**Background**

We supply floor-cleaning robots to a large appliance manufacturer, which sells them under its own name and renews the order every year. It wants a robot vacuum and mop for homes with hard floors, rugs and pets. Volume is 100,000 a year.

**Goals**
- Vacuum a strip at least 150 mm wide and wet-wipe one at least 250 mm wide in the same pass. Sweep up dirt along a wall on the right.
- Hold 500 ml of dust and 150 ml of water, with a payload of 0.4 kg in all.
- Reach 6,000 Pa of suction at the blower and 0.25 m/s on the floor.
- Run for 45 minutes at its rated power of 70 W, at 14.4 V.
- Map the rooms and find its way in the dark.
- Let the owner empty the dust and clear hair from the main brush without tools. Battery and drives must be replaceable with a screwdriver.

**Constraints**
- Pass under furniture with 110 mm of clearance and between chair legs 400 mm apart. It must notice when a lower edge catches it.
- Weigh at most 4.2 kg dry.
- Cross door sills of 15 mm.
- Not fall down stairs, and notice contact anywhere on its front half.
- Water spilt while filling must not reach the electrics.
- Light sent into the room must be class 1 to IEC 60825-1.
- Fit the manufacturer's existing station. Its two charging contacts (16.8 V) stand 82 mm apart, 132 mm ahead of the robot's turning centre. Its emptying mouth serves a port of 36 x 11 mm, centred 74 mm to the right of that centre and 58 mm behind it.
- Motors, bearings and cells must be standard sizes that several makers offer, so that a yearly change of source needs no redesign.

The designer's answer:

Heights are from the floor and places from the turning centre.

## What the floor asks of the drive

At the brief's limits the robot weighs (4.2 + 0.4) x 9.81 = 45 N, or 22.6 N a wheel. A 68 mm wheel climbing a 10 mm edge works on a lever of √(34² − 24²) = 24 mm and needs 0.54 N m. For 15 mm the lever is 28 mm and the torque 0.64 N m. On carpet, with drag taken as 15 % of the weight, each wheel needs 0.12 N m. A bump at 0.3 m/s carries ½ x 4.6 x 0.3² = 0.21 J.

## Fitting two cleaners into one circle

1. **A round body, 350 mm across, with the wheels on its diameter.** It turns on the spot without sweeping outside itself. A D-shaped body would bring the brush closer to corners. But 350 mm wide, with its square front 150 mm ahead, it sweeps 2 x √(175² + 150²) = 461 mm and jams between legs 400 mm apart.

2. **A laser scanner in a turret.** A camera would allow a flat top, but sees nothing in the dark. The top plate lies at 76 mm and the turret ends at 96 mm, so a shelf edge between the two could wedge the robot. The turret's cap therefore stands on three springs, sinks 2.3 mm and breaks light barriers.

3. **The main roller between the wheels, the wheel motors ahead of them.** The roller is 170 mm long and its gear case reaches 101 mm to the left. A 31 mm motor in line with the axle, inboard of the tyre, would reach from 106 in to 75 mm. That also rules out the 150 mm minimum roller, once it has its drive. So each motor lies 60 mm ahead of the axle, on a gearbox that is also the swing arm.

4. **Battery in front, dust and water behind.** The 0.4 kg pack sits 100 mm ahead of the axle, and the payload 84 to 145 mm behind it. The two moments nearly cancel, so the wheels carry most of the weight. With bin and tank full, the mop carries the tail. Without the mop, an acetal glide does, 1.5 mm above the floor.

## Keeping wheels and roller on the ground

5. **Wheel arms that drop 25 mm.** The arm turns 22° about a pivot 64 mm ahead of the axle. A spring of about 16 N on a 44.5 mm lever presses the wheel down with 16 x 44.5 / 64 = 11 N. The robot's weight overcomes that and holds the arm against its stop. A microswitch reports a dropped wheel.

6. **Three spur stages, 4 x 4 x 3.75 = 60 to 1.** Acetal runs against nylon, since unlike plastics wear each other less. At the 1.0 N m peak the last mesh carries 1.0 / 0.018 = 56 N. That is 56 / (5.4 x 0.8 x 0.33) = 39 MPa at the acetal tooth's root (form factor 0.33), under the 65 MPa or so at which acetal yields. Fatigue, and the softer nylon wheel, are to be tested at that peak. The arms are PA6-GF30, which holds the gear centres.

7. **A floating roller housing.** It pivots 56 mm ahead of the roller and moves 5° up and 1.2° down, so the blades follow rugs. A soft EPDM bellows joins it to the bin.

## Air and water side by side

8. **Air** goes from roller to bin, through a pleated filter in the bin's left side, down a duct and up into the blower. The exhaust duct spreads it over foam behind 88 vents of 3 x 3 mm. The bin lifts out at the top, under a plate held by magnets, because the tank fills the rear.

9. **Water** is pumped into a closed channel in the mop plate. Gravity drip would wet whichever end lies lower. Here five 1 mm jets resist the flow far more than the channel does, so they share it almost evenly. The filler stands in a sealed well of the deck. What is spilt there runs down a standpipe, 5 mm wide at the top and 3.8 mm at the bottom, through the tank to the mop.

## Touch, edges and sills

10. **One bumper over the front half**, with 3.5 mm of travel. It trips after 1.2 mm, and ribs land on the chassis in a hard knock.

11. **Four cliff sensors.** The front pair looks 20 mm ahead of the trailing caster's contact, so the robot must brake at 0.3² / (2 x 0.02) = 2.3 m/s². That leaves no time to react, so firmware holds the robot to 0.25 m/s: at the same braking, to be tested on smooth floors, it stops in 0.25² / (2 x 2.3) = 14 mm, with 6 mm, or 24 ms, in hand. After reversing, the caster's contact leads its pivot by 6 mm instead of trailing by 6, which leaves 20 - 12 = 8 mm. Until it has swung round, firmware keeps the robot to 0.1 m/s, from which it stops in 0.1² / (2 x 2.3) = 2 mm.

12. **A low skirt, 8 mm above the floor.** Its 2 mm bevel, the caster's cone and ramps on cover and mop plate are laid out to lead it over a 10 mm sill. The skirt stands upright above the bevel, and that limits the sill.

## Torque at each axis

| Axis | Needed | Given |
|---|---|---|
| Wheel | 0.12 N m on carpet, 0.54 on a 10 mm sill | 0.0075 x 60 x 0.78 = 0.35 rated, 1.0 peak |
| Roller, 1,300 rpm | depends on the rug, to be tested | 0.065 N m, or 3.3 N at the blades; 0.25 peak |
| Side brush, 200 rpm | bristle drag, to be tested | 0.03 N m, or 0.33 N at 90 mm |
| Scanner, 330 rpm | bearing drag, to be tested | 0.005 N m |

**Bought:** motors of sizes 370, 385 and 300, bearings 688 and 6803, sintered bushes, eight 18650 cells, blower, pump, scanner module, sensors, tapping screws.

**Leads** plug into the main board. Those of the wheel motors run over the wheel housings, with slack at each swing arm. Scanner motor and front sensor have the only plugs of their kind, because a swap there would put 5 V on the wrong part. So have dock, pump and side brush, with 3, 2 and 4 ways of one series. With one type for all three, only the lengths of their leads would prevent a swap, which could put 14.4 V on the 5 V pump. Of the 3 and 4 ways only the outer two are wired, so a smaller plug pushed in there closes no circuit.

## Making, at 100,000 a year

- Injection moulding for nearly all plastic parts, with 0.6 to 1° of draft and walls mostly of 1.6 to 2.5 mm. PC-ABS takes the knocks outside, ABS serves mostly inside, and clear PC shows the dust.
- Tyres and roller blades: TPE moulded over their cores.
- Wheel shafts and caster stem: headed from stainless wire. The shafts' journals are then ground.
- Foam, felt, film and flat rubber: die-cut.
- Tank floor: welded on.

## Assembly and service

1. Fit glide, charging pads and cliff sensors to the chassis.
2. Add roller unit, bellows, side-brush drive, ducts, blower, tank with pump, and sensors.
3. Screw in the wheel modules from below.
4. Fit main board and scanner from above, and plug in the leads.
5. Screw on the upper shell; add bumper and skirt.
6. From below: battery, cover, caster, roller, guard, side brush, mop.
7. Drop in the bin and lay on the top plate.

The roller's guard unlatches and the caster pulls out by hand. The side brush needs a screwdriver. The battery comes out once the side brush and a cover with eight screws are off. Each wheel module then hangs on three screws, but its leads unplug at the main board, under the upper shell.

## Check against the brief

- Widths: met, 170 mm vacuumed and 280 mm mopped. Side bristles reach 7 mm past the right flank.
- Dust and water: met, about 590 ml and 185 ml. Payload of 0.4 kg: met, as carpet then asks 0.12 N m of each wheel and 0.35 are rated.
- Suction: met by the blower's 7,000 Pa rating. 6,000 Pa takes about 50 x (6 / 7)^1.5 = 40 W, so within the rated 70 W it is there only while all else draws no more than 30 W. Speed: 0.30 m/s from the drives, but just the 0.25 asked for once limited for the stairs, so it hangs on the braking test.
- 45 minutes at 70 W: met, 14.4 x 5.2 / 70 = 1.07 h.
- Rated 70 W: met only once firmware, which the model doesn't show yet, reckons what the others draw and slows the fan to the rest. Unlimited, fan, roller, brush and wheels would draw 14.4 x 5.85 A = 84 W at full load, before electronics. Roller, brush and wheels take 14.4 x 2.35 = 34 W of that, and electronics at most 5 x 3 / 0.9 = 17 W. At worst the fan is left 70 - 34 - 17 = 19 W, and suction falls to about 7,000 x (19 / 50)^(2/3) = 3,700 Pa. Would the buyer accept that, or a higher rated power?
- Mapping in the dark: to be tested.
- Emptying and clearing the roller without tools: met. Battery and drives by screwdriver: met.
- 110 mm height and 400 mm gap: met, 96 and 350 mm. Caught turret: felt by the cap, to be tested.
- Dry mass: 3.7 kg budgeted, to be weighed.
- 15 mm sills: missed. The ramps are laid out for 10 mm, itself to be tested: the mop plate's ramp starts at 9.2 mm, so a narrow 10 mm sill may catch there. For 15 mm, the skirt's bevel, the caster's cone and both ramps must start above that height and the chassis floor must rise with them, for which 110 - 96 = 14 mm are free. Tyre grip and the station's fit are then to be tested.
- Stairs: to be tested, with both speed limits in firmware. No cliff sensor looks to the rear, so firmware must also back the robot only over floor it has just crossed.
- Contact on the front half: missed at the flanks, where a push from the side doesn't move the bumper back. A wall sensor watches the right side only. The bumper must also shift sideways and trip a light barrier at each flank; the travel for that has to be worked out, as its stop ribs now leave it 0.7 mm and the forks of the front barriers 1.8 mm.
- Spilt water: drained past the electrics from the filler's well, to be tested. Not kept out beside it: the deck has gaps of about 0.5 mm round the turret and up to 3.8 mm round the bin, where water can run in. Kerbs round them, and room for these under the top plate, have to be worked out.
- Class 1 light: met by the scanner's rating; the front sensor's line lasers are to be tested.
- Station: contacts and port lie at the given places. The mop plate starts only 2.5 mm behind the port, so the seal of the station's mouth is to be tested.
- Standard sizes: met for bearings, cells and the motors of wheels, roller and scanner. Missed for the blower, the pump and the side brush's gearmotor, which tie us to their makers, as the sensor modules do. The brush must get a standard motor on gears of our own, at the price of new moulds; the gears, their case and its mount have to be worked out. For blower and pump, would the buyer accept two makers' models of each on one mount?
- Still open: the model that follows has none of the changes for 15 mm sills, for contact at the flanks, for the side brush's motor and for the deck's kerbs, and all of them hold up its release.

design.py (build123d, millimetres) builds the pieces and their assembly, and ends with product, the parts list, where each made piece names the folder of its shop programs. Its other words: bodies: what moves as one, the first standing still; joins: how the copies of a body hold; joints: a tree, each at 0 in the pose drawn; stops: copies that meet at the end of a range; couples: gears, screws, belts and cables; followers: pushed along until they touch; rolls: how it runs on the floor; springs: their two ends; cables: drawn only; order: each copy with the way it comes from, and how far; show: about six seconds of the product at work; along: threaded on before the wire is fixed; bends: pressed aside as the other moves; limbs: a latch, tab or flap that bends as part of its piece; yearly: how many are made in a year; spec: the ratings, loads, sizes and flows of such a product; turn: leaves its place by turning; drives: what moves each axis; tools: tool points with their payload. Part 1 of 4:

FILE: design.py
"""Robot vacuum and mop, 350 across: lidar turret, two sprung wheel modules, floating roller, side brush, bin, fan and water tank.

The robot drives toward -y; +x is its left side. Plan angles run from the nose toward the left."""

import functools
import math

from build123d import *


def polar(r, angle, about=(0, 0)):
    return (about[0] + r * math.sin(math.radians(angle)), about[1] - r * math.cos(math.radians(angle)))


def pair(*spots):
    """Each spot on the left, then on the right."""
    return [(side * x, y) for x, y in spots for side in SIDES]


def lean(height, angle):
    return height * math.tan(math.radians(angle))


def heading(a, b):
    return math.degrees(math.atan2(b[1] - a[1], b[0] - a[0]))


def toward(a, length, angle):
    return (a[0] + length * math.cos(math.radians(angle)), a[1] + length * math.sin(math.radians(angle)))


def meeting(a, from_a, b, from_b, hand):
    """The point at these distances from a and b, left (1) or right (-1) of the line from a to b."""
    span = math.dist(a, b)
    return toward(a, from_a, heading(a, b) + hand * math.degrees(math.acos((span**2 + from_a**2 - from_b**2) / (2 * span * from_a))))


def tight(d):
    """The interference of a plain metal part of this diameter in plastic."""
    return min(round(0.008 * d, 2), 0.08)


def centres(stage):
    return stage[0] * (stage[1] + stage[2]) / 2


def meshed(stage, wheel, turn, pinion):
    """How far a pinion is turned to mesh with its wheel, which is turned by turn."""
    line = heading(wheel, pinion)
    return line + 180 + (180 - (turn - line) * stage[2]) / stage[1]


SIDES = (1, -1)

# Moulding and fastening
WALL, THIN = 2.5, 1.8
DRAFT, STEEP = 1.0, 0.6  # on short and on tall walls
LEAD = 0.3  # lead-in at the mouth of a bore
PLAY, SLIP, PRESS, BOND = 0.2, 0.05, 0.08, 0.15  # on diameter: running, located, on a knurl, glued
PILOT, CLEAR, BOSS, SINK = 2.3, 3.1, 6.0, 1.2  # ST2.9 screws
SMALL_PILOT, SMALL_CLEAR, SMALL_BOSS, SMALL_SINK = 1.75, 2.4, 4.8, 0.7  # ST2.2 screws
KNURL = 0.08  # a side
MAGNET_D, MAGNET_H = 6, 3

# Skin
BODY_R, HEIGHT = 175, 96
SKIRT_R, SKIRT_Z, SKIRT_TOP, SKIRT_BEVEL = 171.4, 8, 15, 2
BUMPER_Z, BAND_Z, TAB_Z = 15.2, 23, 11.5
SHOULDER_R, SHOULDER_Z = 172.6, 71
RIM_OUT, RIM_IN, RIM_Z = 169.6, 167.6, 76.5
TROUGH_R, TROUGH_Z = 163.8, 70.7
PLATE_R, PLATE_Z = 160, 76
SHELL_R, SHELL_Z = 174, 13
END_GAP, END_ROUND = 2, 3  # to each side of the middle line; the lower corners there
NOTCH_Y, NOTCH_Z = (-29, -22), 21
WINDOW_L, WINDOW_H, WINDOW_Z, WINDOW_R, WINDOW_FLANGE, WINDOW_BLEND = 80, 26, 48, 169.5, 1.6, 1.4
VENT, VENT_PITCH, VENT_Y, VENT_Z, VENT_COLUMNS, VENT_ROWS = 3, 4.6, 16, 20, 8, 11
PANEL_Y, PANEL_L, PANEL_W, PANEL_Z = -111, 44, 23, 76.3
KEY_D, KEY_PITCH = 17.6, 21
KEYS = [(0, PANEL_Y + side * KEY_PITCH / 2) for side in SIDES]
TURRET = (0, -15)
COLLAR_R, COLLAR_BORE = 53, 42
CAP_R, CAP_Z = 40, 87
CROSS_L, CROSS_W, CROSS_DEPTH = 38, 4.4, 1.4
POST_ANGLES, POST_W = (0, 120, 240), 4
ROTOR_R, BEZEL_Z, OPTICS_ANGLE = 35.5, 76.2, 120
BRUSH, BRUSH_ANGLE, TUFT_ANGLES = (-92, -123), 37, (0, 180)
TUFT_PATH = [(24, 0, 5.2, 1.5), (38, -5, 4.8, 1.7), (55, -11, 3.2, 1.9), (72, -17, 1.2, 2.4), (90, -26, 0.7, 4.2)]  # radius, trail, height, spacing of the strands
CASTER, SKID_R, SKID_TOP = (0, -143), 23, 9

# Chassis and deck
BASE_Z, FLOOR_Z, KERB_Z, RIB_Z, TUB_Z = 10, 13, 24, 34, 66
FRONT_R, REAR_R = 166.5, 170.6
DECK_R, DECK_Z, DECK_TOP = 159.5, 71, 73.5
SEAT_Z, BOSS_Z = 62, 20.5  # tops of the shell's posts and of the short bosses
BAY_POSTS = pair((50, -110))
SHELL_POSTS = pair((76, -69), (155, 7), (78, 37.5)) + [(-124, 76), (60, 128), (-82, 131.3)]
COVER_SCREWS = pair((66, -127), (56, -71), (40, -34), (92, -31))
SILL_RIBS, SILL_RAMP = pair((20, -33.5), (60, -33.5)), (17, 3.2)  # length, and height at the roller's guard
GLIDE, GLIDE_R, GLIDE_Z = (0, 157), 11, 1.5
STRIP_R, STRIP_ANGLES = 159.5, (24, -24, 44, -44, 75, -75)
STRIP_SCREWS = [polar(STRIP_R, a) for a in STRIP_ANGLES]
PLATE_MAGNETS, MOP_MAGNETS = pair((108, -98), (128, 56)), pair((127, 87))
GRIP_Y, GRIP_Z, GRIP_R, GRIP_ANGLE, TAB_W, TAB_FOOT = (52.5, 72), 49, 156, -113, 12, 62.5
BATTERY_L, BATTERY_W, BATTERY_Y, BAY_END, BAY_Z, BAY_TOP = 135, 38, -100, 100, 50, 52.3
BATTERY_HOLE, BATTERY_PLUG = (92.5, -102), 11
PADS, PAD_W, PAD_L, PAD_T, PAD_Z, PAD_SEAT, PAD_EAR = pair((41, -132)), 16, 14, 0.5, 8.2, 19, 12.8
PAD_SCREWS = [(x + side * PAD_EAR, y) for x, y in PADS for side in SIDES]
CLIFF_L, CLIFF_W, CLIFF_EAR, CLIFF_SEAT = 16, 7, 12.5, 19
# The front pair looks down 20 ahead of the caster's roller; from 0.25 m/s, to which firmware holds it, the robot stands in 14.
CLIFFS = [(polar(r, side * a), side * a + (0 if side * way > 0 else 180)) for r, a, way in ((159.5, 10, 1), (156, 54, -1)) for side in SIDES]  # place, and the way its ear points
CLIFF_SCREWS = [toward(spot, CLIFF_EAR, way) for spot, way in CLIFFS]
EYE_POSTS, EYE_Z = pair((14, -148.5)), 40
WALL_POST, WALL_PEG, WALL_SEAT, WALL_EYE_Y, WALL_EYE_Z = (-156, -22), (-156, -27.6), 38, -34, 44
SPEAKER, SPEAKER_D = (-140.5, 56.5), 22

# Bumper
BUMP, LIP_R, LIP_Z = 3.5, 157, 69
STOP_Y, STOP_T = -14, 1.4
LEAF, LEAF_Z, LEAF_T, LEAF_W = (28, -148), 31, 0.4, 7
LEAF_TAIL, LEAF_ROOT, LEAF_ARM, LEAF_BEND, LEAF_R = 5, 7, 38, 8, 4
LEAF_RIB, KNOCK_ANGLES = (69.5, -153.5), (21, -21, 36, -36)
BARRIER, BARRIER_SEAT, BARRIER_PITCH = (52, -143.5), 40, 10  # its screw; its peg lies further in
BEAM, TRIP = (BARRIER[0] - BARRIER_PITCH / 2, BARRIER[1] - 9), 1.2  # a rib of the bumper breaks the beam after a third of the stroke

# Wheel modules. Gearbox places are (rearward, up) from the axle, depths run outward from the arm's inner face.
WHEEL_R, WHEEL_W, HUB_R, BLOCKS = 34, 20, 28.5, 22
ARM_X, ARM_W, ARM_LID = 127, 16.2, 18
AXLE, PIVOT, MOTOR, HOOK, FINGER = (0, 0), (-64, -15), (-60, 4), (-66, 29.5), (-69.5, 32)
DROP = 22
STAGES = [(0.6, 12, 48, 0.35), (0.7, 12, 48, 0.35), (0.8, 12, 45, 0.35)]  # module, pinion, wheel, shift
BACKLASH = 0.18  # modules
SECOND = (-centres(STAGES[2]), 0)
FIRST = meeting(MOTOR, centres(STAGES[0]), SECOND, centres(STAGES[1]), -1)
SECOND_TURN = meshed(STAGES[2], AXLE, 0, SECOND)
FIRST_TURN = meshed(STAGES[1], SECOND, SECOND_TURN, FIRST)
PINION_TURN = meshed(STAGES[0], FIRST, FIRST_TURN, MOTOR)
FIRST_W, SECOND_W, FINAL_W, END_PLAY = 2.3, 5.8, 10.3, 0.15
FIRST_PIN, SECOND_PIN = (-1.8, 18), (2, 16)  # from, length; both lie in blind holes
MOTOR_TURN, MOTOR_HOLES = heading(MOTOR, FIRST) + 90, 17  # size 370 face
MOTOR_SCREWS = [toward(MOTOR, side * MOTOR_HOLES / 2, MOTOR_TURN) for side in SIDES]
ARM_SCREWS = [(-45, 17.3), (-55.5, -17), (-13, 18.2), (-13, -18.2)]
ARM_OUTLINE = [(*PIVOT, 5.5), (*ARM_SCREWS[1], 4), (*AXLE, 21.3), (*ARM_SCREWS[0], 4), (-59, 10, 8)]
SHAFT_STEPS = [(6, -19, -6), (5, -6, 2.6), (4.6, 2.6, 12.5), (4, 12.5, 16.3)]  # diameter, from, to
HOUSING_X, HOUSING_Y, HOOD_X, HOOD_Y, ROOF_Z = (102, 148.5), (-75.6, 39), 84, -38.4, 57.4
HOUSING_SCREWS, HOUSING_EAR = [(153, -4), (112, -80.2), (125, 43.6)], 15
SPRING_X, SPRING_D, SPRING_L, SPRING_HOOK = 141.7, 6.6, 93, 0.5  # its length takes in both hooks, which lie SPRING_HOOK off the middle of their eyes
ANCHOR_Y = HOOK[0] + SPRING_L + 2 * SPRING_HOOK
# Omron SS-01GL, from its holes: it has tripped when the lever's tip is down to 8.0, and let go when it is back at 10.4
SWITCH_PITCH, SWITCH_H, LEVER_HINGE, LEVER_TIP, LEVER_DOWN, LEVER_UP = 9.5, 6.4, (-12.5, 7.46), 5, 7.7, 11.8  # LEVER_UP in degrees
FINGER_D, FINGER_DROPPED = 3, toward(PIVOT, math.dist(PIVOT, FINGER), heading(PIVOT, FINGER) - DROP)
DROP_SWITCH, DROP_SWITCH_Z = (130.3, FINGER_DROPPED[0] + FINGER_D / 2 + LEVER_DOWN), 62.5

# Caster
CASTER_D, CASTER_W, TRAIL, FORK_Z, FORK_TOP, SOCKET_TOP, STEM_D, STEM_Z = 15, 11, 6, 2.5, 22, 37, 4, 17.1

# Roller unit. Gearbox places are (rearward, up) from the roller's axis, depths run outward from the housing's end.
ROLLER_L, ROLLER_R, ROLLER_Y, BLADES, BLADE_TWIST = 170, 20, 4, 4, -40
CORE_R, SQUARE = 10.2, 6
SHROUD_R, SHROUD_WALL, SHROUD_Z, SHROUD_END, CASE_X, GUARD_Z = 21.5, 2.3, 4.8, -96.5, 88, 2.5
FLOAT_Y, FLOAT_X, SADDLE_X, SADDLE_PITCH = -52, 69.5, 75.5, 11
FLOAT, SAG, FLOAT_ARM_Z, REST_Y = 5, 1.2, 14.5, -26.5  # degrees above and below a level floor
SADDLE_Z = ROLLER_R + 1.6
SADDLE_SCREWS = pair(*[(SADDLE_X, FLOAT_Y + side * SADDLE_PITCH / 2) for side in SIDES])
LATCH_X, LATCH_Z = 56, 15
THROAT_W, THROAT_H, THROAT_Z, THROAT_Y = 60, 16.4, 32, 31.5
ROLLER_STAGES = [(0.6, 14, 48, 0.25), (0.8, 17, 35, 0)]
ROLLER_MOTOR, ROLLER_HOLES = (-25, 30), 16  # size 385 face
MIDDLE = meeting(AXLE, centres(ROLLER_STAGES[1]), ROLLER_MOTOR, centres(ROLLER_STAGES[0]), -1)
MIDDLE_TURN = meshed(ROLLER_STAGES[1], AXLE, 0, MIDDLE)
ROLLER_PINION_TURN = meshed(ROLLER_STAGES[0], MIDDLE, MIDDLE_TURN, ROLLER_MOTOR)
ROLLER_MOTOR_TURN = heading(ROLLER_MOTOR, MIDDLE) + 90
ROLLER_MOTOR_SCREWS = [toward(ROLLER_MOTOR, side * ROLLER_HOLES / 2, ROLLER_MOTOR_TURN) for side in SIDES]
CASE_SCREWS = [(-27, 8), (6, 26.8), (-32, 36.5)]
CASE_OUTLINE = [(*AXLE, 17.2), (*CASE_SCREWS[1], 3.8), (*ROLLER_MOTOR, 13), (*CASE_SCREWS[0], 3.8)]
CASE_W, CASE_LID, MIDDLE_W, MIDDLE_RECESS, MIDDLE_PIN = 10.7, 12.5, 2.2, 2, (2, 10)

# Side brush drive
BRUSH_MOTOR, BRUSH_SCREWS, BRUSH_SEAT, HUB_Z, BRUSH_SQUARE = (-92, -98), [(-76.5, -112), (-108.5, -94)], 20, 2.5, 5

# Lidar. Places are taken from the turret's axis.
LIDAR_Z, LIDAR_TOP, BEARING_Z, PLATTER_Z, BELT_Z, RANGER_Z, OPTICS_Z, ROTOR_Z = 53, 55, 57.5, 59.5, 62.6, 67, 82, 90
LIDAR_SCREWS = [(31, -49), (-56, -40), *pair((56, 53.5))]
LIDAR_MOTOR, LIDAR_HOLES = polar(52, -30), 16  # size 300 face
BELT_D, PLATTER_GROOVE, PULLEY_GROOVE = 1.5, 29.6, 4.8
COLLAR_ANGLES, COLLAR_SEAT, FLANGE_Z, FLANGE_TOP = (60, -60, 140, -140), 68.2, 64.5, 66.3
COLLAR_SCREWS = [polar(57.5, a) for a in COLLAR_ANGLES]
CAP_SPRINGS, FOOT_Z, CAP_TRAVEL = [polar(47.3, a) for a in POST_ANGLES], 68.6, 2.3
POST_BACK, REAR_POST_W, FOOT_EAR = 37.5, 7, 2.5
POSTS = list(zip(POST_ANGLES, (POST_W, REAR_POST_W, REAR_POST_W), (0.4, 1.2, 1.2)))  # angle, width, play in the bezel's slot
CAP_PIVOT, CAP_TILT = COLLAR_BORE + 1.6, 1.85  # a push of 3 N on the rim tips the cap about the near foot, and the far feet sink
FLAGS, FLAG_Z, BARRIER_Z = [(polar(POST_BACK + 0.9, a + 1.5), a) for a in POST_ANGLES], 60.4, 60.8  # one under each post; it breaks the beam 1 lower
CROWN_R, CROWN_T, CROWN_TEETH, TOOTH_W, INDEX_W = 28.5, 1.2, 15, 6, 3  # the narrow tooth marks the zero of the scan
STATOR_SCREWS, RANGER_SCREWS, ROTOR_SCREWS = pair((34, 0)), pair((13, 14)), [*pair((23, 2)), (0, 23)]
OPTICS = [(11, 9), (-11, 7)]  # receiver and laser: offset, diameter
FORK_X, FORK_Y = 64, 35
HALL_SCREW, HALL_PEG, HALL_Z = (27, 53), (34, 53), 60  # the Hall switch that finds bin and filter

# Air and water
BIN_X, BIN_Y, BIN_Z, BIN_CORNER, BIN_WALL, BAY_Y = (-113.5, 50.15), (45.35, 125.55), 70, 31, 2.3, 42.1
LID_Z, BIN_LATCHES, BIN_LATCH_Z, BIN_HOOK_Z = 71, (-58, 15), 61, 68.9
PORT_X, PORT_Y = (-92, -56), (52.5, 63.5)  # where the base station empties the bin
FOAM, SQUEEZED = 3, 2.1  # gaskets of the air path
FILTER_T = 9
FILTER_X = BIN_X[1] - BIN_WALL - SQUEEZED - FILTER_T
AIR_Y, AIR_Z = (56, 110), (21, 61)
DUCT_X, DUCT_Y, DUCT_Z, DUCT_TOP, PLENUM_R, PLENUM_TOP = (51.6, 62.4), (48, 118), FLOOR_Z + 1, 66, 22, 30.8
DUCT_SCREWS = [(84, 57.5), (76, 106.5)]
FAN, FAN_Z, FAN_INLET = (100, 82), 33, 30
FAN_OUT, OUTLET_Y, OUTLET_Z = FAN[0] + 36, (FAN[1] - 38, FAN[1] - 23.6), (FAN_Z + 1.6, FAN_Z + 20.4)
EXHAUST_X, EXHAUST_Y, EXHAUST_Z = (FAN_OUT + 1.4, 168), (12.4, 62.5), (18.2, 68.4)
EXHAUST_SCREW, EXHAUST_PEG, EXHAUST_FOAM = (148, 67), (141, 66.5), 4
MOUTH_R, MOUTH_ANGLE, MOUTH_LEAN = 166, 103, 1.4  # the duct's mouth follows the rear wall
FAN_SCREWS = [(139, 75), (86, 122), (70, 48.5)]
TANK_X, TANK_Y, TANK_R, TANK_TOP, TANK_WALL, FILLER, NIPPLE_BORE = (-77, 48), 125, 167.5, 67, 2.4, (-15, 142.5), 1.3
NECK_D, NECK_Z, DRAIN, DRAIN_D, SPOUT_D = 18, TANK_TOP + 3, (11, FILLER[1]), 5, 6
WELL_L, WELL_W, WELL_Z, DIRECTOR = 46, 22.4, TANK_TOP + 1.4, 0.5  # the deck's well round the filler; the ridge that the weld melts
TANK_SCREWS = [(50.5, 150), (-79.5, 139)]
PUMP, PUMP_SCREWS, PUMP_SEAT, WATER_Z, NOZZLE = (76, 138), [(89, 134), (65, 147.5)], 20, 17.5, (76, 131)
MOP_W, MOP_Y, MOP_R, MOP_Z, MOP_PEGS, CHANNEL_Y, DRIP_PITCH = 280, 66, 165, 3.5, pair((30, 148)), 98, 52
MOP_RAMP, CHANNEL_W, CHANNEL_TOP, JET_D, WICK_D, WICK_H = 10, 5, 8.8, 1, 5, 2
TAPES, DRIPS = [(0, 85), (0, 120)], [(k * DRIP_PITCH, CHANNEL_Y) for k in range(-2, 3)]

# Main board
BOARD_X, BOARD_Y, BOARD_Z, BOARD_T, BOARD_CORNER = 80, (-138, -78), 57, 1.6, 5
BOARD_SCREWS = pair((58, -93), (64, -117)) + [(0, PANEL_Y)]
PANEL_SCREWS = pair((17, PANEL_Y))
SOCKETS = {  # edge, place along it, JST series, ways; the sockets of lidar motor, eye, dock, pump and brush are each the only one of their kind, and dock and brush use their outer ways
    "battery": ("left", -102, "VH", 3), "dock": ("front", 10, "PH", 3), "fan": ("rear", 36.3, "VH", 4), "roller": ("rear", 49.7, "VH", 2), "pump": ("rear", 24, "PH", 2),
    "left wheel": ("rear", 62.5, "PH", 6), "right wheel": ("rear", -62.5, "PH", 6), "brush": ("right", -100, "PH", 4), "lidar": ("rear", 14, "GH", 6), "lidar motor": ("rear", -47, "ZH", 2),
    "speaker": ("rear", -28, "GH", 2), "eye": ("front", 22.6, "GH", 5), "wall": ("rear", -38, "GH", 4), "left drop": ("left", -87, "GH", 2), "right drop": ("right", -87, "GH", 2),
    "left bump": ("front", BEAM[0], "GH", 3), "right bump": ("front", -BEAM[0], "GH", 3), "left front cliff": ("front", 34, "GH", 4), "right front cliff": ("front", -34, "GH", 4),
    "left side cliff": ("left", -124, "GH", 4), "right side cliff": ("right", -124, "GH", 4), "bin": ("rear", 2, "GH", 3)}

ACROSS = Plane.YZ  # sketches in (y, z), depth along x
AHEAD = Plane.XZ  # sketches in (x, z), depth toward the nose


# Sketches


def rect(x0, x1, y0, y1, r=0):
    with BuildSketch() as s:
        with Locations(((x0 + x1) / 2, (y0 + y1) / 2)):
            RectangleRounded(abs(x1 - x0), abs(y1 - y0), r) if r else Rectangle(abs(x1 - x0), abs(y1 - y0))
    return s.sketch


def rects(places, length, width, r=0):
    """Rectangles at places (x, y) or ((x, y), angle)."""
    with BuildSketch() as s:
        with Locations([Location(*p) if isinstance(p[0], tuple) else Pos(*p) for p in places]):
            RectangleRounded(length, width, r) if r else Rectangle(length, width)
    return s.sketch


def discs(spots, d, bore=0):
    with BuildSketch() as s:
        with Locations(*spots):
            Circle(d / 2)
            if bore:
                Circle(bore / 2, mode=Mode.SUBTRACT)
    return s.sketch


def pill(x, y, length, width, angle=0):
    with BuildSketch() as s:
        with Locations((x, y)):
            SlotOverall(length, width, rotation=angle)
    return s.sketch


def outline(points):
    """A polygon; a third number rounds that corner."""
    corners = [tuple(p[:2]) for p in points]
    turning = sum(a[0] * b[1] - a[1] * b[0] for a, b in zip(corners, corners[1:] + corners[:1]))
    with BuildSketch() as s:
        Polygon(*corners[:: 1 if turning > 0 else -1], align=None)
        for p in points:
            if len(p) > 2:
                fillet(s.vertices().sort_by_distance((p[0], p[1], 0))[0], p[2])
    return s.sketch


def wrap(circles, inset=0):
    """The outline that a string takes round circles (x, y, r), given anticlockwise."""
    circles = [((x, y), r - inset) for x, y, r in circles]
    steps = list(zip(circles, circles[1:] + circles[:1]))
    normals = [heading(a, b) - math.degrees(math.acos((ra - rb) / math.dist(a, b))) for (a, ra), (b, rb) in steps]
    with BuildSketch() as s:
        with BuildLine():
            for k, ((a, ra), (b, rb)) in enumerate(steps):
                sweep_angle = (normals[k] - normals[k - 1]) % 360
                ThreePointArc(toward(a, ra, normals[k - 1]), toward(a, ra, normals[k - 1] + sweep_angle / 2), toward(a, ra, normals[k]))
                Line(toward(a, ra, normals[k]), toward(b, rb, normals[k]))
        make_face()
    return s.sketch


def segment(r, x0, x1, y0, corner):
    """The part of a disc behind y0 and between x0 and x1."""
    with BuildSketch() as s:
        Circle(r)
        add(rect(x0, x1, y0, r + 1), mode=Mode.INTERSECT)
        fillet([v for v in s.vertices() if abs(v.Y - y0) < 0.01 or min(abs(v.X - x0), abs(v.X - x1)) < 0.01], corner)
    return s.sketch


def teeth(module, count, shift=0):
    """Involute spur teeth, 20 degrees, one of them on +x."""
    pitch, pressure = module * count / 2, math.radians(20)
    base, tip, root = pitch * math.cos(pressure), pitch + module * (1 + shift), pitch - module * (1.25 - shift)
    involute = lambda r: math.tan(a := math.acos(min(base / r, 1))) - a
    half = lambda r: math.degrees((math.pi / 2 + 2 * shift * math.tan(pressure) - BACKLASH / 2) / count + involute(pitch) - involute(r))
    start = max(base, root)
    flank = [start, start + 0.4 * (tip - start), tip]
    with BuildLine() as tooth:
        for way in SIDES:
            ThreePointArc(*[toward(AXLE, r, way * half(r)) for r in flank])
            if start > root:
                Line(toward(AXLE, root, way * half(start)), toward(AXLE, start, way * half(start)))
        Line(toward(AXLE, tip, -half(tip)), toward(AXLE, tip, half(tip)))
        Line(toward(AXLE, root, half(start)), toward(AXLE, root, 360 / count - half(start)))
    with BuildSketch() as s:
        make_face([edge.rotate(Axis.Z, 360 * k / count) for k in range(count) for edge in tooth.edges()])
    return s.sketch


# Features


def pad(sketch, start, end, draft=DRAFT, on=Plane.XY, mode=Mode.ADD):
    """Extrudes from start to end, narrowing by the draft."""
    extrude(on.offset(start) * sketch, amount=abs(end - start), dir=on.z_dir * math.copysign(1, end - start), taper=draft, mode=mode)


def pocket(sketch, mouth, bottom, draft=DRAFT, on=Plane.XY):
    pad(sketch, mouth, bottom, draft, on, Mode.SUBTRACT)


def room(sketch, mouth, bottom, radius, draft=DRAFT):
    """The hollow of a shell, rounded where its floor meets the walls."""
    with BuildPart() as p:
        pad(sketch, mouth, bottom, draft)
        fillet(p.faces().sort_by(Axis.Z)[0 if bottom < mouth else -1].edges(), radius)
    return p.part


def hollow(sketch, mouth, bottom, radius, draft=DRAFT):
    add(room(sketch, mouth, bottom, radius, draft), mode=Mode.SUBTRACT)


def rib(sketch, tip, root, draft=DRAFT, on=Plane.XY):
    """A rib or boss, sketched at its tip."""
    pad(sketch, tip, root, -draft, on)


def cut(sketch, start, end, on=Plane.XY):
    pad(sketch, start, end, 0, on, Mode.SUBTRACT)


def turned(points):
    """A profile (radius, z) revolved about z."""
    with BuildPart() as p:
        revolve(Plane.XZ * outline(points), Axis.Z)
    return p.part


def cored(spots, wall, on=Plane.XY):
    """Holes with this wall (radius, depth)."""
    tool = turned([(0, wall[0][1]), *wall, (0, wall[-1][1])])
    with Locations([on.location * Pos(*spot) for spot in spots]):
        add(tool, mode=Mode.SUBTRACT)


def bores(spots, d, mouth, bottom, lead=LEAD, on=Plane.XY):
    """Holes with a lead-in or countersink at the mouth."""
    edge = [(d / 2 + lead, mouth), (d / 2, mouth + math.copysign(lead, bottom - mouth))] if lead else [(d / 2, mouth)]
    cored(spots, [*edge, (d / 2, bottom)], on)


def seat(d, mouth, bottom, grip):
    """The wall of a press seat: a lead-in, a drafted entry and a plain grip. d < 0: a spigot, from its tip."""
    way, entry = math.copysign(1, bottom - mouth), lean(abs(bottom - mouth) - grip, DRAFT)
    return [(abs(d / 2 + entry + LEAD), mouth), (abs(d / 2 + entry), mouth + way * LEAD), (abs(d / 2), bottom - way * grip), (abs(d / 2), bottom)]


def knurl(d, start, end):
    """Straight ridges on a pin or shaft; they cut their way into the plastic."""
    pad(rects([(polar(d / 2, a), a) for a in range(0, 360, 30)], 0.2, 2 * KNURL), start, end, 0)


def pilots(spots, d, mouth, bottom):
    """Drafted holes for thread-forming screws, of this diameter in the middle of the thread."""
    r = d / 2 + lean(3, DRAFT)
    cored(spots, [(r + LEAD, mouth), (r, mouth + math.copysign(LEAD, bottom - mouth)), (r - lean(abs(bottom - mouth) - LEAD, DRAFT), bottom)])


def screw_bosses(spots, tip, root, small=False, floor=1):
    """Bosses for thread-forming screws, with the pilot cored down into the wall that they stand on."""
    rib(discs(spots, SMALL_BOSS if small else BOSS), tip, root)
    pilots(spots, SMALL_PILOT if small else PILOT, tip, root + math.copysign(floor, root - tip))


def placed(spots, about):
    return [(about[0] + x, about[1] + y) for x, y in spots]


def mirrored(part):
    with BuildPart() as p:
        add(part)
        mirror(about=Plane.YZ, mode=Mode.REPLACE)
    return p.part


# Chassis and covers


def chassis_plan(inset):
    with BuildSketch() as s:
        Circle(REAR_R - inset)
        add(rect(-200, 200, -200, END_GAP + 1 + inset), mode=Mode.SUBTRACT)
        Circle(FRONT_R - inset)
    return s.sketch


def bin_plan(inset=0):
    (x0, x1), (y0, y1) = BIN_X, BIN_Y
    return outline([(x0 + inset, y0 + inset, 4.5 - inset), (x1 - inset, y0 + inset, 4.5 - inset), (x1 - inset, y1 - inset, 4.5 - inset), (x0 + inset, y1 - inset, BIN_CORNER - inset)])


def bay_wall():
    """The wall in front of the bin and on its right. With the tank, it holds the bin against its gaskets."""
    x0, y1 = BIN_X[0] + lean(BIN_Z - LIDAR_Z, STEEP) - SLIP, BIN_Y[1]
    with BuildSketch() as s:
        add(outline([(x0 - 1.7, BAY_Y - 1.7, 6), (58, BAY_Y - 1.7), (58, y1 + 1.7), (x0 - 1.7, y1 + 1.7, BIN_CORNER + 1.7)]))
        add(outline([(x0, BAY_Y, 4.3), (60, BAY_Y), (60, y1), (x0, y1, BIN_CORNER)]), mode=Mode.SUBTRACT)
        add(rect(-94, 60, 100, 130), mode=Mode.SUBTRACT)
    return s.sketch


def hollow_posts(spots, tip):
    """Tall posts, cored from below."""
    rib(discs(spots, 6.6), tip, FLOOR_Z, 0.8)
    pad(discs(spots, 3.6), tip - 10.5, BASE_Z, -0.8, mode=Mode.SUBTRACT)
    pilots(spots, PILOT, tip, tip - 9)


def make_chassis():
    bay_y, bay_x = (BATTERY_Y - BATTERY_W / 2 - 0.9, BATTERY_Y + BATTERY_W / 2 + 0.9), -BATTERY_L / 2 - 1
    from_below = COVER_SCREWS + STRIP_SCREWS + pair(*HOUSING_SCREWS)
    with BuildPart() as p:
        # The tub, notched for the bumper's springs, the vents, the wall sensor and the finger well
        pad(chassis_plan(0), BASE_Z, TUB_Z, STEEP)
        hollow(chassis_plan(2.1), TUB_Z, FLOOR_Z, 0.4, STEEP)
        for notch, sill in ((rect(-80, 80, -200, -130), KERB_Z), (rect(-200, 200, EXHAUST_Y[0] - 1, GRIP_Y[1] + 2.6), EXHAUST_Z[0] - 1.2), (rect(-200, -150, WALL_EYE_Y - 14, WALL_EYE_Y + 10), RIB_Z - 2)):
            pad(notch, sill, TUB_Z, -DRAFT, mode=Mode.SUBTRACT)
        # Battery bay, open below, with the board's bosses on its roof
        pad(rect(bay_x - 2.6, BAY_END + 2.6, bay_y[0] - 2.6, bay_y[1] + 2.6, 4.3), FLOOR_Z, BAY_TOP, STEEP)
        hollow(rect(bay_x, BAY_END, *bay_y, 1.7), BASE_Z, BAY_Z, 1, STEEP)
        rib(rects([(1.2 - bay_x, y) for y in (bay_y[0] + 3, bay_y[1] - 3)], 1.4, 7), BASE_Z + 2, BAY_Z, STEEP)
        cut(rects([BATTERY_HOLE], 12, 16, 2), BAY_Z, BAY_TOP)
        screw_bosses(BOARD_SCREWS, BOARD_Z, BAY_TOP, small=True)
        screw_bosses(BAY_POSTS, SEAT_Z, BAY_TOP, floor=0.5)
        # Caster well and socket
        pad(discs([CASTER], 41), FLOOR_Z, FORK_TOP + 3)
        for side, top in ((-1, KERB_Z), (1, FORK_TOP + 3)):
            rib(rects([(0, CASTER[1] + side * 20.8)], 9, 3), top, FLOOR_Z)
        hollow(discs([CASTER], 36.6), BASE_Z, FORK_TOP + 0.6, 1)
        rib(discs([CASTER], 8), SOCKET_TOP, FORK_TOP)
        bores([CASTER], STEM_D + PLAY, FORK_TOP, SOCKET_TOP, 0.6)
        screw_bosses(EYE_POSTS, EYE_Z, FORK_TOP + 3, small=True, floor=0)
        # Bin bay, with a notch for the suction bellows
        rib(bay_wall(), LIDAR_Z, FLOOR_Z, STEEP)
        pad(rect(-37.6, 37.6, 36, 46), THROAT_Z - 15, LIDAR_Z, -STEEP, mode=Mode.SUBTRACT)
        # Stiffening ribs
        rib(rects([(0, y) for y in (-25.8, -45, -64)], 113.6, 1.6), RIB_Z, FLOOR_Z, STEEP)
        rib(rects(pair((56, -52), (31, -52), (10, -52)), 1.6, 54), RIB_Z, FLOOR_Z, STEEP)
        rib(rect(-150.7, BIN_X[0] - 0.9, 75.2, 76.8), LIDAR_Z, FLOOR_Z, STEEP)
        rib(rect(-135.5, BIN_X[0] - 0.3, 100.2, 101.8), LIDAR_Z, FLOOR_Z, STEEP)
        rib(rects([(polar(160.5, a), a + 90) for a in (132, 139)], 17, 1.6), RIB_Z - 4, FLOOR_Z, STEEP)
        # Posts and bosses
        hollow_posts(SHELL_POSTS, SEAT_Z)
        hollow_posts(placed(LIDAR_SCREWS, TURRET), LIDAR_Z)
        hollow_posts([WALL_POST], WALL_SEAT)
        rib(rect(WALL_PEG[0] - 1.2, WALL_PEG[0] + 1.2, WALL_PEG[1] - 1.4, WALL_POST[1] - 2.6), WALL_SEAT, FLOOR_Z, STEEP)
        pad(discs([WALL_PEG], 2), WALL_SEAT, WALL_SEAT + 1.8)
        screw_bosses(FAN_SCREWS, FAN_Z - 2, FLOOR_Z, floor=0)
        screw_bosses([EXHAUST_SCREW], BOSS_Z, FLOOR_Z)
        rib(discs([EXHAUST_PEG], 3.6), BOSS_Z, FLOOR_Z)
        pad(discs([EXHAUST_PEG], 2.2), BOSS_Z, BOSS_Z + 2.5)
        rib(rect(152, 160, 24.2, 25.8), EXHAUST_Z[0] + lean(EXHAUST_X[1] - 160, DRAFT), FLOOR_Z)
        screw_bosses(BRUSH_SCREWS, BRUSH_SEAT, FLOOR_Z)
        screw_bosses(PUMP_SCREWS, PUMP_SEAT, FLOOR_Z)
        screw_bosses(PAD_SCREWS, PAD_SEAT, FLOOR_Z, small=True)
        screw_bosses(CLIFF_SCREWS, CLIFF_SEAT, FLOOR_Z, small=True)
        rib(discs(from_below, BOSS), BOSS_Z, FLOOR_Z)
        pilots(from_below, PILOT, BASE_Z, BOSS_Z - 1.5)
        rib(discs(MOP_MAGNETS, 9.2), BASE_Z + MAGNET_H + THIN, FLOOR_Z)
        bores(MOP_MAGNETS, MAGNET_D + 0.1, BASE_Z, BASE_Z + MAGNET_H)
        rib(discs([SPEAKER], SPEAKER_D + 3, SPEAKER_D + 0.3), FLOOR_Z + 3, FLOOR_Z)
        # Saddles and rests of the roller housing
        rib(rects(pair((SADDLE_X, FLOAT_Y)), 3.6, SADDLE_PITCH), SADDLE_Z, FLOOR_Z)
        screw_bosses(SADDLE_SCREWS, SADDLE_Z, FLOOR_Z, small=True, floor=0)
        cut(pill(FLOAT_Y, ROLLER_R + 3, 9.2, 3.2, 90), -SADDLE_X - 3, -SADDLE_X + 3, ACROSS)
        cut(pill(FLOAT_Y, ROLLER_R + 3, 9.2, 3.2, 90), SADDLE_X - 3, SADDLE_X + 3, ACROSS)
        rib(rects(pair((FLOAT_X, REST_Y - 1.5)), 6, 3), FLOAT_ARM_Z - lean(REST_Y - FLOAT_Y, SAG), FLOOR_Z)
        # Seats of the bumper's springs and light barriers
        rib(rects(pair((LEAF[0] + 0.5, LEAF[1] + 1.1)), 11, 2), LEAF_Z + 5, FLOOR_Z, STEEP)
        rib(rects(pair((LEAF[0] + 0.5, LEAF[1])), 11, 1.8), LEAF_Z - LEAF_W / 2 - 0.1, FLOOR_Z, STEEP)
        rib(rects(pair((LEAF[0], LEAF[1] + 4)), SMALL_BOSS, 6), LEAF_Z + 3, FLOOR_Z, STEEP)
        bores(pair((LEAF[0], LEAF_Z)), SMALL_PILOT, -LEAF[1] + 1, -LEAF[1] - 8, 0, AHEAD)
        rib(rects(pair((BARRIER[0] - 6.5, BARRIER[1])), 11, 2.4), BARRIER_SEAT, FLOOR_Z, STEEP)
        rib(discs(pair(BARRIER), SMALL_BOSS), BARRIER_SEAT, FLOOR_Z, STEEP)
        pilots(pair(BARRIER), SMALL_PILOT, BARRIER_SEAT, BARRIER_SEAT - 8)
        pad(discs(pair(BARRIER), 2.2), BARRIER_SEAT - 9.5, BASE_Z, -STEEP, mode=Mode.SUBTRACT)
        pad(discs(pair((BARRIER[0] - BARRIER_PITCH, BARRIER[1])), 2.2), BARRIER_SEAT, BARRIER_SEAT + 3)
        # Openings in the floor
        cut(rect(SHROUD_END - 1.5, HOUSING_X[0] + 5, -24, 32.5, 2), BASE_Z, FLOOR_Z)
        for side in SIDES:
            cut(housing_plan(-0.4, side), BASE_Z, FLOOR_Z + 1)
        cut(rects(PADS, PAD_W + 0.6, PAD_L + 0.6), BASE_Z, FLOOR_Z)
        cut(rects(CLIFFS, CLIFF_L + 0.4, CLIFF_W + 0.4), BASE_Z, FLOOR_Z)
        cut(rect(PORT_X[0] - 6, PORT_X[1] + 6, PORT_Y[0] - 4.5, PORT_Y[1] + 4.5, 2), BASE_Z, FLOOR_Z)
        bores([BRUSH], 12.3, FLOOR_Z, BASE_Z)
        bores([NOZZLE], 3.4, FLOOR_Z, BASE_Z)
        bores([DRAIN], SPOUT_D + 0.6, FLOOR_Z, BASE_Z)
        bores([GLIDE], CLEAR, FLOOR_Z, BASE_Z, SINK)
        bores(MOP_PEGS, 4.2, BASE_Z, FLOOR_Z)
        bores(DUCT_SCREWS + TANK_SCREWS, CLEAR, BASE_Z, FLOOR_Z, SINK)
    return p.part


STRIP_INSIDE = [(SKIRT_R - 2, SKIRT_TOP), (SKIRT_R - 2.4, BASE_Z)]


def strip_lugs(more=0):
    with BuildSketch() as s:
        with Locations([Location(polar(STRIP_R + 2.5, a), a + 90) for a in STRIP_ANGLES]):
            SlotOverall(14 + more, 9 + more)
    return s.sketch


def skid_room():
    return discs([CASTER], 2 * SKID_R + 1.6)


def make_bottom_cover():
    rear_edge = [(101, -25), (101, -36), (125.5, -36), (125.5, -69), (200, -69), (200, 200)]
    with BuildSketch() as plan:
        Circle(164.7)
        add(outline(rear_edge + [(-x, y) for x, y in rear_edge[::-1]]), mode=Mode.SUBTRACT)
        add(discs(pair(*HOUSING_SCREWS), HOUSING_EAR + 1), mode=Mode.SUBTRACT)
        add(strip_lugs(0.6), mode=Mode.SUBTRACT)
        add([skid_room(), rect(-37.5, 37.5, -200, -151, 2)], mode=Mode.SUBTRACT)
        add(pill(*toward(BRUSH, 10, heading(AXLE, BRUSH)), 43, 23, heading(AXLE, BRUSH)), mode=Mode.SUBTRACT)
        add(rects(PADS, PAD_W + 0.6, PAD_L + 0.6), mode=Mode.SUBTRACT)
        add(rects(CLIFFS[2:], CLIFF_L + 1, CLIFF_W + 1, 1.5), mode=Mode.SUBTRACT)
    (length, low), middle = SILL_RAMP, SILL_RIBS[0][1]
    with BuildPart() as p:
        # Ramps that lead the roller's guard over a sill
        rib(rects(SILL_RIBS, 1.3, length - 1), low, SKIRT_Z)
        cut(outline([(middle - length / 2 + 1, SKIRT_Z), (middle + length / 2 - 1.5, low), (middle - length / 2, low), (middle - length / 2, SKIRT_Z)]), -100, 100, ACROSS)
        pad(plan.sketch, SKIRT_Z, BASE_Z, 0)
        bores(COVER_SCREWS, CLEAR, SKIRT_Z, BASE_Z, SINK)
    return p.part


def make_bumper_strip():
    """The dark skirt. It carries the bumper, and its pegs end the bumper's travel before a wall can reach it."""
    foot = SKIRT_R - 0.2
    with BuildPart() as p:
        # The bevel under its edge lifts the nose onto a sill
        add(turned([(165, SKIRT_Z), (foot - SKIRT_BEVEL, SKIRT_Z), (foot, SKIRT_Z + SKIRT_BEVEL), (SKIRT_R, SKIRT_TOP), *STRIP_INSIDE, (165, BASE_Z)]))
        cut(skid_room(), SKIRT_Z, BASE_Z)
        pad(rect(-200, 200, -END_GAP - 1, 200), SKIRT_TOP, SKIRT_Z, -DRAFT, mode=Mode.SUBTRACT)
        pad(strip_lugs(), SKIRT_Z, BASE_Z, 0)
        pegs = [STOP_Y - STOP_T / 2 - 1.5, STOP_Y + STOP_T / 2 + BUMP + 1.5]
        rib(rects(pair(*[(168.7, y) for y in pegs]), 3, 2.8), SKIRT_TOP + 5, BASE_Z, STEEP)
        bores(STRIP_SCREWS, CLEAR, SKIRT_Z, BASE_Z, SINK)
    return p.part


RIM = [(SHOULDER_R, SHOULDER_Z, 2), (RIM_OUT, RIM_Z, 0.8), (RIM_IN, RIM_Z, 0.8), (TROUGH_R, TROUGH_Z, 1)]
BUMPER_INSIDE = [(LIP_R, LIP_Z), (164.9, LIP_Z, 1.5), (168.1, 73.4), (168.6, 73.4), (170.3, 70.4), (172, BUMPER_Z)]
SHELL_INSIDE = [(DECK_R - 2.5, DECK_Z), (DECK_R - 1.7, TROUGH_Z - 2), (164.9, TROUGH_Z - 2, 1.5), (168.3, 73.6, 0.6), (170.2, 70.3), (SHELL_R - 2.4, SHELL_Z)]


def bumper_room(inset=0):
    """What lies inside the bumper's wall."""
    return turned([(0, BUMPER_INSIDE[-2][1]), *[(r - inset, z) for r, z in BUMPER_INSIDE[-2:]], (0, BUMPER_Z)])


def bumper_openings():
    with BuildPart() as notches:
        pad(rect(-200, 200, *NOTCH_Y), BUMPER_Z, NOTCH_Z)
    with BuildPart() as window:
        pad(pill(0, WINDOW_Z, WINDOW_L, WINDOW_H), 164, 200, -3, AHEAD)
    with BuildPart() as slot:
        pad(pill(WALL_EYE_Y - BUMP / 2, WALL_EYE_Z, 22, 10, 90), -164, -200, -DRAFT, ACROSS)  # for the wall sensor
    return [notches.part, window.part, slot.part]


def make_bumper():
    openings = bumper_openings()
    band = [(BODY_R, BUMPER_Z), (BODY_R - 0.15, BAND_Z, 0.8), (BODY_R - 1.2, BAND_Z + 1.5)]
    with BuildPart() as tabs:
        add(turned([(172.7, TAB_Z), (BODY_R - 0.07, TAB_Z), (BODY_R, BUMPER_Z), (172.6, BUMPER_Z)]))
        tab = [(NOTCH_Y[1], BUMPER_Z), (NOTCH_Y[1] + 0.07, TAB_Z, 1), (-END_GAP - 0.07, TAB_Z, END_ROUND), (-END_GAP, BUMPER_Z)]
        pad(outline(tab), -200, 200, 0, ACROSS, Mode.INTERSECT)
    with BuildPart() as ribs:
        rib(rects(pair((169.6, STOP_Y)), 6, STOP_T), BUMPER_Z, 74, STEEP)
        rib(rects([(polar(171.4, a), a + 90) for a in (63, -63)], 3, 1.2), BUMPER_Z, 74, STEEP)
        # These land on the chassis just after the strip's pegs, and take a knock
        rib(rects([(polar(FRONT_R + BUMP * math.cos(math.radians(a)) + 2.1, a), a + 90) for a in KNOCK_ANGLES], 4, 1.2), BUMPER_Z, 74, STEEP)
        rib(rects(pair((LEAF_RIB[0], LEAF_RIB[1] - 2.5)), 1.3, 5), LEAF_Z - 5, 74, STEEP)
        rib(rects(pair((BEAM[0], BEAM[1] - TRIP - 6.5)), 1.2, 13), BARRIER_SEAT - 1, 74, STEEP)
        add(turned([(150, BUMPER_Z), (173, BUMPER_Z), (171.4, 70.6), (168.6, 74.8), (164.4, LIP_Z + 0.8), (150, LIP_Z + 0.8)]), mode=Mode.INTERSECT)
    with BuildPart() as p:
        add(turned([*band, *RIM, (LIP_R, TROUGH_Z), *BUMPER_INSIDE]))
        for opening in openings:
            add(opening, mode=Mode.SUBTRACT)
        around = [edge for edge in p.edges() if edge.bounding_box().max.Y < -164 and abs((edge @ 0.5).Z - WINDOW_Z) < WINDOW_H / 2 + 1]
        fillet([edge for edge in around if all(math.hypot((edge @ t).X, (edge @ t).Y) > SHOULDER_R for t in (0, 1))], WINDOW_BLEND)
        add([tabs.part, ribs.part])
        pad(rect(-200, 200, -END_GAP, 200), BUMPER_Z, RIM_Z, -STEEP, mode=Mode.SUBTRACT)
    return p.part


def make_window():
    """A black pane that lets infrared through, sunk in the bumper's opening."""
    with BuildPart() as flange:
        add(bumper_room())
        add(bumper_room(WINDOW_FLANGE), mode=Mode.SUBTRACT)
        pad(pill(0, WINDOW_Z, WINDOW_L + 8, WINDOW_H + 7), 150, BODY_R, 0, AHEAD, Mode.INTERSECT)
    with BuildPart() as frame:
        pad(discs([AXLE], 2 * (SHOULDER_R - 0.8), 2 * (WINDOW_R - 1.6)), 30, 66, 0)
        pad(pill(0, WINDOW_Z, WINDOW_L + 0.2, WINDOW_H + 0.2), 160, BODY_R, DRAFT, AHEAD, Mode.INTERSECT)
    with BuildPart() as recess:
        pad(discs([AXLE], 2 * (BODY_R + 2), 2 * WINDOW_R), 30, 66, 0)
        pad(pill(0, WINDOW_Z, WINDOW_L - 3.6, WINDOW_H - 3.6), 160, BODY_R + 3, -2, AHEAD, Mode.INTERSECT)
    with BuildPart() as p:
        add([flange.part, frame.part])
        add(recess.part, mode=Mode.SUBTRACT)
    return p.part


def shell_end():
    """All that lies ahead of the rear wall's ends."""
    with BuildPart() as p:
        pad(rect(-230, 230, -230, END_GAP), SHELL_Z, RIM_Z + 40, -STEEP)
    return p.part


def shell_corner():
    """What the rounding takes off the lower corners of the rear wall."""
    y, z = END_GAP + END_ROUND + 0.1, SHELL_Z + END_ROUND
    with BuildPart() as p:
        pad(rect(0, y, SHELL_Z, z - 0.5), -200, 200, 0, ACROSS)
        cut(discs([(y - 0.1, z - 0.03)], 2 * END_ROUND), -200, 200, ACROSS)
    return p.part


def well_plan(more=0):
    return pill(FILLER[0] + (WELL_L - WELL_W) / 2, FILLER[1], WELL_L + 2 * more, WELL_W + 2 * more)


def grip_room():
    """The finger well in the right rear wall."""
    with BuildPart() as p:
        pad(rect(*GRIP_Y, GRIP_Z, TROUGH_Z - 2.3, 3), -168, -130, DRAFT, ACROSS)
        cut(discs([AXLE], 2 * GRIP_R), 0, HEIGHT)
    return p.part


def lift_tab(more=0):
    return rects([(polar(PLATE_R - 1.5, GRIP_ANGLE), GRIP_ANGLE)], TAB_W + 2 * more, 1.4 + 2 * more)

def make_upper_shell():
    trough = [(DECK_R + 0.7, TROUGH_Z), (DECK_R, DECK_TOP), (DECK_R - 2.5, DECK_TOP)]
    seats = BAY_POSTS + SHELL_POSTS
    vents = [(VENT_Y + i * VENT_PITCH, VENT_Z + k * VENT_PITCH) for i in range(VENT_COLUMNS) for k in range(VENT_ROWS)]
    with BuildSketch() as turret:
        add(discs([TURRET], 2 * COLLAR_R + 1.2))
        add(rects([(polar(56, a, TURRET), a + 90) for a in COLLAR_ANGLES], 14, 11, 5))
    finger = grip_room()
    with BuildPart() as grip:
        add(turned([(GRIP_R - THIN, GRIP_Z - THIN), (172, GRIP_Z - THIN), (171.4, 70.6), (168.5, 74.8), (164.4, LIP_Z + 0.6), (DECK_R - 1, LIP_Z + 0.6), (DECK_R - 1, DECK_Z + 1), (GRIP_R - THIN - 0.4, DECK_Z + 1)]))
        pad(rect(-200, -100, GRIP_Y[0] - THIN, GRIP_Y[1] + THIN), GRIP_Z - THIN, RIM_Z, -STEEP, mode=Mode.INTERSECT)
    with BuildPart() as p:
        add(turned([(SHELL_R, SHELL_Z), *RIM, *trough, *SHELL_INSIDE]))
        add([shell_end(), shell_corner()], mode=Mode.SUBTRACT)
        pad(discs([AXLE], 2 * DECK_R), DECK_Z, DECK_TOP, 0)
        # Screw cups and magnet seats
        rib(discs(seats, 9.2), SEAT_Z, DECK_Z)
        pad(discs(seats, 6.2), SEAT_Z + 2, DECK_TOP, -DRAFT, mode=Mode.SUBTRACT)
        bores(seats, CLEAR, SEAT_Z + 2, SEAT_Z, 0)
        rib(discs(PLATE_MAGNETS, 12.8), DECK_TOP - MAGNET_H - 1.8, DECK_Z)
        rib(discs(PLATE_MAGNETS, 9.2), DECK_TOP - 2 * MAGNET_H - 1.5, DECK_Z - 2)
        bores(PLATE_MAGNETS, 9.8, DECK_TOP, DECK_TOP - MAGNET_H, 0.5)
        bores(PLATE_MAGNETS, MAGNET_D + 0.1, DECK_TOP - MAGNET_H, DECK_TOP - 2 * MAGNET_H)
        # The well round the filler, sealed on the tank's roof
        rib(well_plan(THIN), WELL_Z, DECK_Z)
        pocket(well_plan(), DECK_TOP, NECK_Z, 10)
        bores([FILLER], NECK_D + 0.6, WELL_Z, NECK_Z + 1)
        bores([DRAIN], DRAIN_D + 1, NECK_Z, WELL_Z, 0.8)
        # The finger well, from which the top plate is pushed up by its tab
        add(grip.part)
        add(finger, mode=Mode.SUBTRACT)
        pocket(lift_tab(1), DECK_TOP, TROUGH_Z - 4)
        # Openings for turret, keys and bin
        cut(turret.sketch, DECK_Z, DECK_TOP)
        cut(pill(0, PANEL_Y, PANEL_L + 0.5, PANEL_W + 0.5, 90), DECK_Z, DECK_TOP)
        cut(bin_plan(-0.5), DECK_Z, DECK_TOP)
        cut(rect(BIN_LATCHES[0] - 10, 42, BAY_Y - 0.1, BIN_Y[1] + 3.8, 1), DECK_Z, DECK_TOP)
        bores(PANEL_SCREWS, SMALL_CLEAR, DECK_TOP, DECK_Z, SMALL_SINK)
        # Exhaust and speaker vents
        for side in SIDES:
            cut(rects(vents, VENT, VENT), side * 161.5, side * BODY_R, ACROSS)
    return p.part


def make_top_plate():
    with BuildPart() as p:
        add(turned([(0, DECK_TOP), (PLATE_R, DECK_TOP), (PLATE_R - 0.1, PLATE_Z, 1.2), (0, PLATE_Z)]))
        cut(discs([TURRET], 2 * COLLAR_R + 0.6), DECK_TOP, PLATE_Z)
        pocket(pill(0, PANEL_Y, PANEL_L + 1.8, PANEL_W + 1.8, 90), PLATE_Z, DECK_TOP, 14)
        rib(discs(PLATE_MAGNETS, 9), DECK_TOP - MAGNET_H, DECK_TOP)  # magnet seats
        bores(PLATE_MAGNETS, MAGNET_D + 0.1, DECK_TOP - MAGNET_H, DECK_TOP)
        rib(lift_tab(), TAB_FOOT, DECK_TOP, STEEP)  # a finger lifts it 6, and the plate's edge clears the rim
    return p.part


def make_key_panel():
    ears = placed(PANEL_SCREWS, (0, -PANEL_Y))
    with BuildPart() as p:
        pad(pill(0, 0, PANEL_L + 0.2, PANEL_W + 0.2, 90), DECK_Z, PANEL_Z)
        fillet(p.edges().group_by(Axis.Z)[-1], 0.6)
        pad(rect(-21, 21, -24, 24, 12), DECK_Z, DECK_Z - THIN, 0)  # flange under the deck
        hollow(pill(0, 0, PANEL_L - 3, PANEL_W - 3, 90), DECK_Z - THIN, PANEL_Z - 1.6, 0.4)
        rib(discs(ears, SMALL_BOSS), DECK_Z - 8.8, DECK_Z - THIN)
        pilots(ears, SMALL_PILOT, DECK_Z, DECK_Z - 7.6)
        bores(placed(KEYS, (0, -PANEL_Y)), KEY_D + 0.8, PANEL_Z, PANEL_Z - 1.6)
    return p.part


KEY_STEM, KEY_SEAT = 3.5, BOARD_Z + BOARD_T + 9.5  # 6 x 6 x 9.5 tact switch
KEY_RIM, KEY_TRAVEL = 0.7, 0.25


def make_key():
    """A light push fit, as PC bears no more: what keeps it in is its rim under the panel."""
    r, grip = KEY_D / 2, (KEY_STEM - tight(KEY_STEM)) / 2
    with BuildPart() as p:
        add(turned([(0, PANEL_Z), (r - 0.04, PANEL_Z, 0.5), (r, PANEL_Z - 2.4), (r + KEY_RIM - 0.04, PANEL_Z - 2.4), (r + KEY_RIM, PANEL_Z - 4), (r - 1.3, PANEL_Z - 4), (r - 1.4, PANEL_Z - 1.6), (3.1, PANEL_Z - 1.6), (2.9, KEY_SEAT - 3),
                    (grip + LEAD, KEY_SEAT - 3), (grip, KEY_SEAT - 3 + LEAD), (grip, KEY_SEAT), (1.2, KEY_SEAT), (1.1, PANEL_Z - 1.6), (0, PANEL_Z - 1.6)]))
    return p.part


def make_bumper_spring():
    """A leaf, screwed at its root; z is its thickness."""
    centre = (LEAF_ROOT, LEAF_R + LEAF_T)
    bend = lambda r: [toward(centre, r, a - 90) for a in (0, LEAF_BEND / 2, LEAF_BEND)]
    back, front = bend(LEAF_R + LEAF_T), bend(LEAF_R)
    with BuildPart() as p:
        with BuildSketch(Plane.XZ):
            with BuildLine():
                Polyline(front[0], (-LEAF_TAIL, LEAF_T), (-LEAF_TAIL, 0), back[0])
                ThreePointArc(*back)
                Polyline(back[2], toward(back[2], LEAF_ARM, LEAF_BEND), toward(front[2], LEAF_ARM, LEAF_BEND), front[2])
                ThreePointArc(*front)
            make_face()
        extrude(amount=LEAF_W / 2, both=True)
        bores([AXLE], SMALL_CLEAR, 0, LEAF_T, 0)
    return p.part


PAD_HALF, PAD_BEND = 16.5, 0.5


def make_charging_pad():
    """A hat section: its crown looks at the floor, its flanges are screwed down inside."""
    inner, outer, high, w = PAD_BEND, PAD_BEND + PAD_T, PAD_SEAT - PAD_Z, PAD_W / 2
    half = [(w, 0, outer), (w, high, inner), (PAD_HALF, high), (PAD_HALF, high + PAD_T), (w - PAD_T, high + PAD_T, outer), (w - PAD_T, PAD_T, inner)]
    with BuildPart() as p:
        pad(outline(half + [(-c[0], *c[1:]) for c in half[::-1]]), -PAD_L / 2, PAD_L / 2, 0, AHEAD)
        bores(pair((PAD_EAR, 0)), SMALL_CLEAR, high, high + PAD_T, 0)
    return p.part


def board_outline():
    (y0, y1), x, c = BOARD_Y, BOARD_X, BOARD_CORNER
    return [(-x + c, y0), (x - c, y0), (x, y0 + c), (x, y1), (-x, y1), (-x, y0 + c)]


POST_HOLE = 8


def make_main_board():
    with BuildPart() as p:
        pad(outline(board_outline()), 0, BOARD_T, 0)
        bores(BOARD_SCREWS, SMALL_CLEAR, 0, BOARD_T, 0)
        bores(BAY_POSTS, POST_HOLE, 0, BOARD_T, 0)
    return p.part


# Wheel modules

PIVOT_PADS, PIVOT_PLAY = (HOOD_X + 3.2, ARM_X + ARM_LID + 0.75), 0.3  # the faces of the housing between which the arm swings
KNUCKLE_END, LID_BOSS = PIVOT_PADS[0] + PIVOT_PLAY - ARM_X, PIVOT_PADS[1] - PIVOT_PLAY - ARM_X
PIVOT_PIN = 14
PIVOT_PINS = (HOOD_X - 0.2 + PIVOT_PIN, HOUSING_X[1] + 0.2 - PIVOT_PIN)  # their inner ends


@functools.cache
def make_left_arm():
    """Gearbox and swing arm in one."""
    with BuildPart() as p:
        pad(wrap(ARM_OUTLINE), ARM_W, 0)
        pad(wrap([(-62, 12, 4), (-57, 17, 3), (*HOOK, 3.4), (*FINGER, 2.2)]), ARM_W, ARM_W - 3, 0)
        hollow(wrap(ARM_OUTLINE, THIN), ARM_W, THIN, 0.6)
        # Spring eye, and the finger for the drop switch
        bores([HOOK], 2.2, ARM_W, ARM_W - 3, 0)
        pad(discs([FINGER], FINGER_D), ARM_W - 3, 3)
        # Pivot knuckle
        pad(discs([PIVOT], 9), 0, KNUCKLE_END, STEEP)
        rib(discs([PIVOT], 8.2), ARM_W, THIN, STEEP)
        for mouth, bottom, floor in ((KNUCKLE_END, PIVOT_PINS[0] - ARM_X + 0.1, -10), (ARM_W, PIVOT_PINS[1] - ARM_X - 0.1, -8)):
            cored([PIVOT], seat(4 - tight(4), mouth, bottom, 7))
            pocket(discs([PIVOT], 3.4), bottom, floor, STEEP)
        # Output bush seat and dust lip
        pad(discs([AXLE], 11.8), 0, -5.7)
        pad(discs([AXLE], 36.8, 34), 0, -4)
        rib(discs([AXLE], 11), FIRST_W, THIN)
        bores([AXLE], 8 - tight(8), FIRST_W, -5.7)
        # Gear pins, motor face and lid screws
        rib(discs([FIRST], 5), FIRST_W - END_PLAY, THIN)
        pad(discs([FIRST], 5.4), 0, FIRST_PIN[0] - 1.4)
        rib(discs([SECOND], 6), SECOND_W - END_PLAY, THIN)
        bores([FIRST], 2 + SLIP, FIRST_W - END_PLAY, FIRST_PIN[0])
        bores([SECOND], 3 + SLIP, SECOND_W - END_PLAY, SECOND_PIN[0])
        bores([MOTOR], 6.5, 0, THIN)
        bores(MOTOR_SCREWS, 3.2, 0, THIN, 0)
        screw_bosses(ARM_SCREWS, ARM_W, THIN, small=True, floor=0)
    return p.part


def make_right_arm():
    return mirrored(make_left_arm())


@functools.cache
def make_left_arm_lid():
    with BuildPart() as p:
        pad(wrap(ARM_OUTLINE), ARM_W, ARM_LID, 0)
        pad(discs([AXLE], 11), ARM_W, 12.8)
        pad(discs([FIRST], 5.4), ARM_W, FINAL_W + END_PLAY)
        pad(discs([SECOND], 6), ARM_LID, ARM_LID + 1.3)
        pad(discs([PIVOT], 8), ARM_LID, LID_BOSS)
        bores([AXLE], 7 - tight(7), 12.8, 16.8)
        bores([FIRST], 2 + SLIP, FINAL_W + END_PLAY, sum(FIRST_PIN) + PLAY)
        bores([SECOND], 3 + SLIP, ARM_W, sum(SECOND_PIN) + PLAY)
        bores([PIVOT], 4.1, LID_BOSS, ARM_W)
        bores(ARM_SCREWS, SMALL_CLEAR, ARM_LID, ARM_W, SMALL_SINK)
    return p.part


def make_right_arm_lid():
    return mirrored(make_left_arm_lid())


def motor_pinion(stage, shaft):
    module, count, _, shift = stage
    with BuildPart() as p:
        pad(teeth(module, count, shift), 0, 3.6, 0)
        bores([AXLE], shaft - tight(shaft), 0, 3.6)
    return p.part
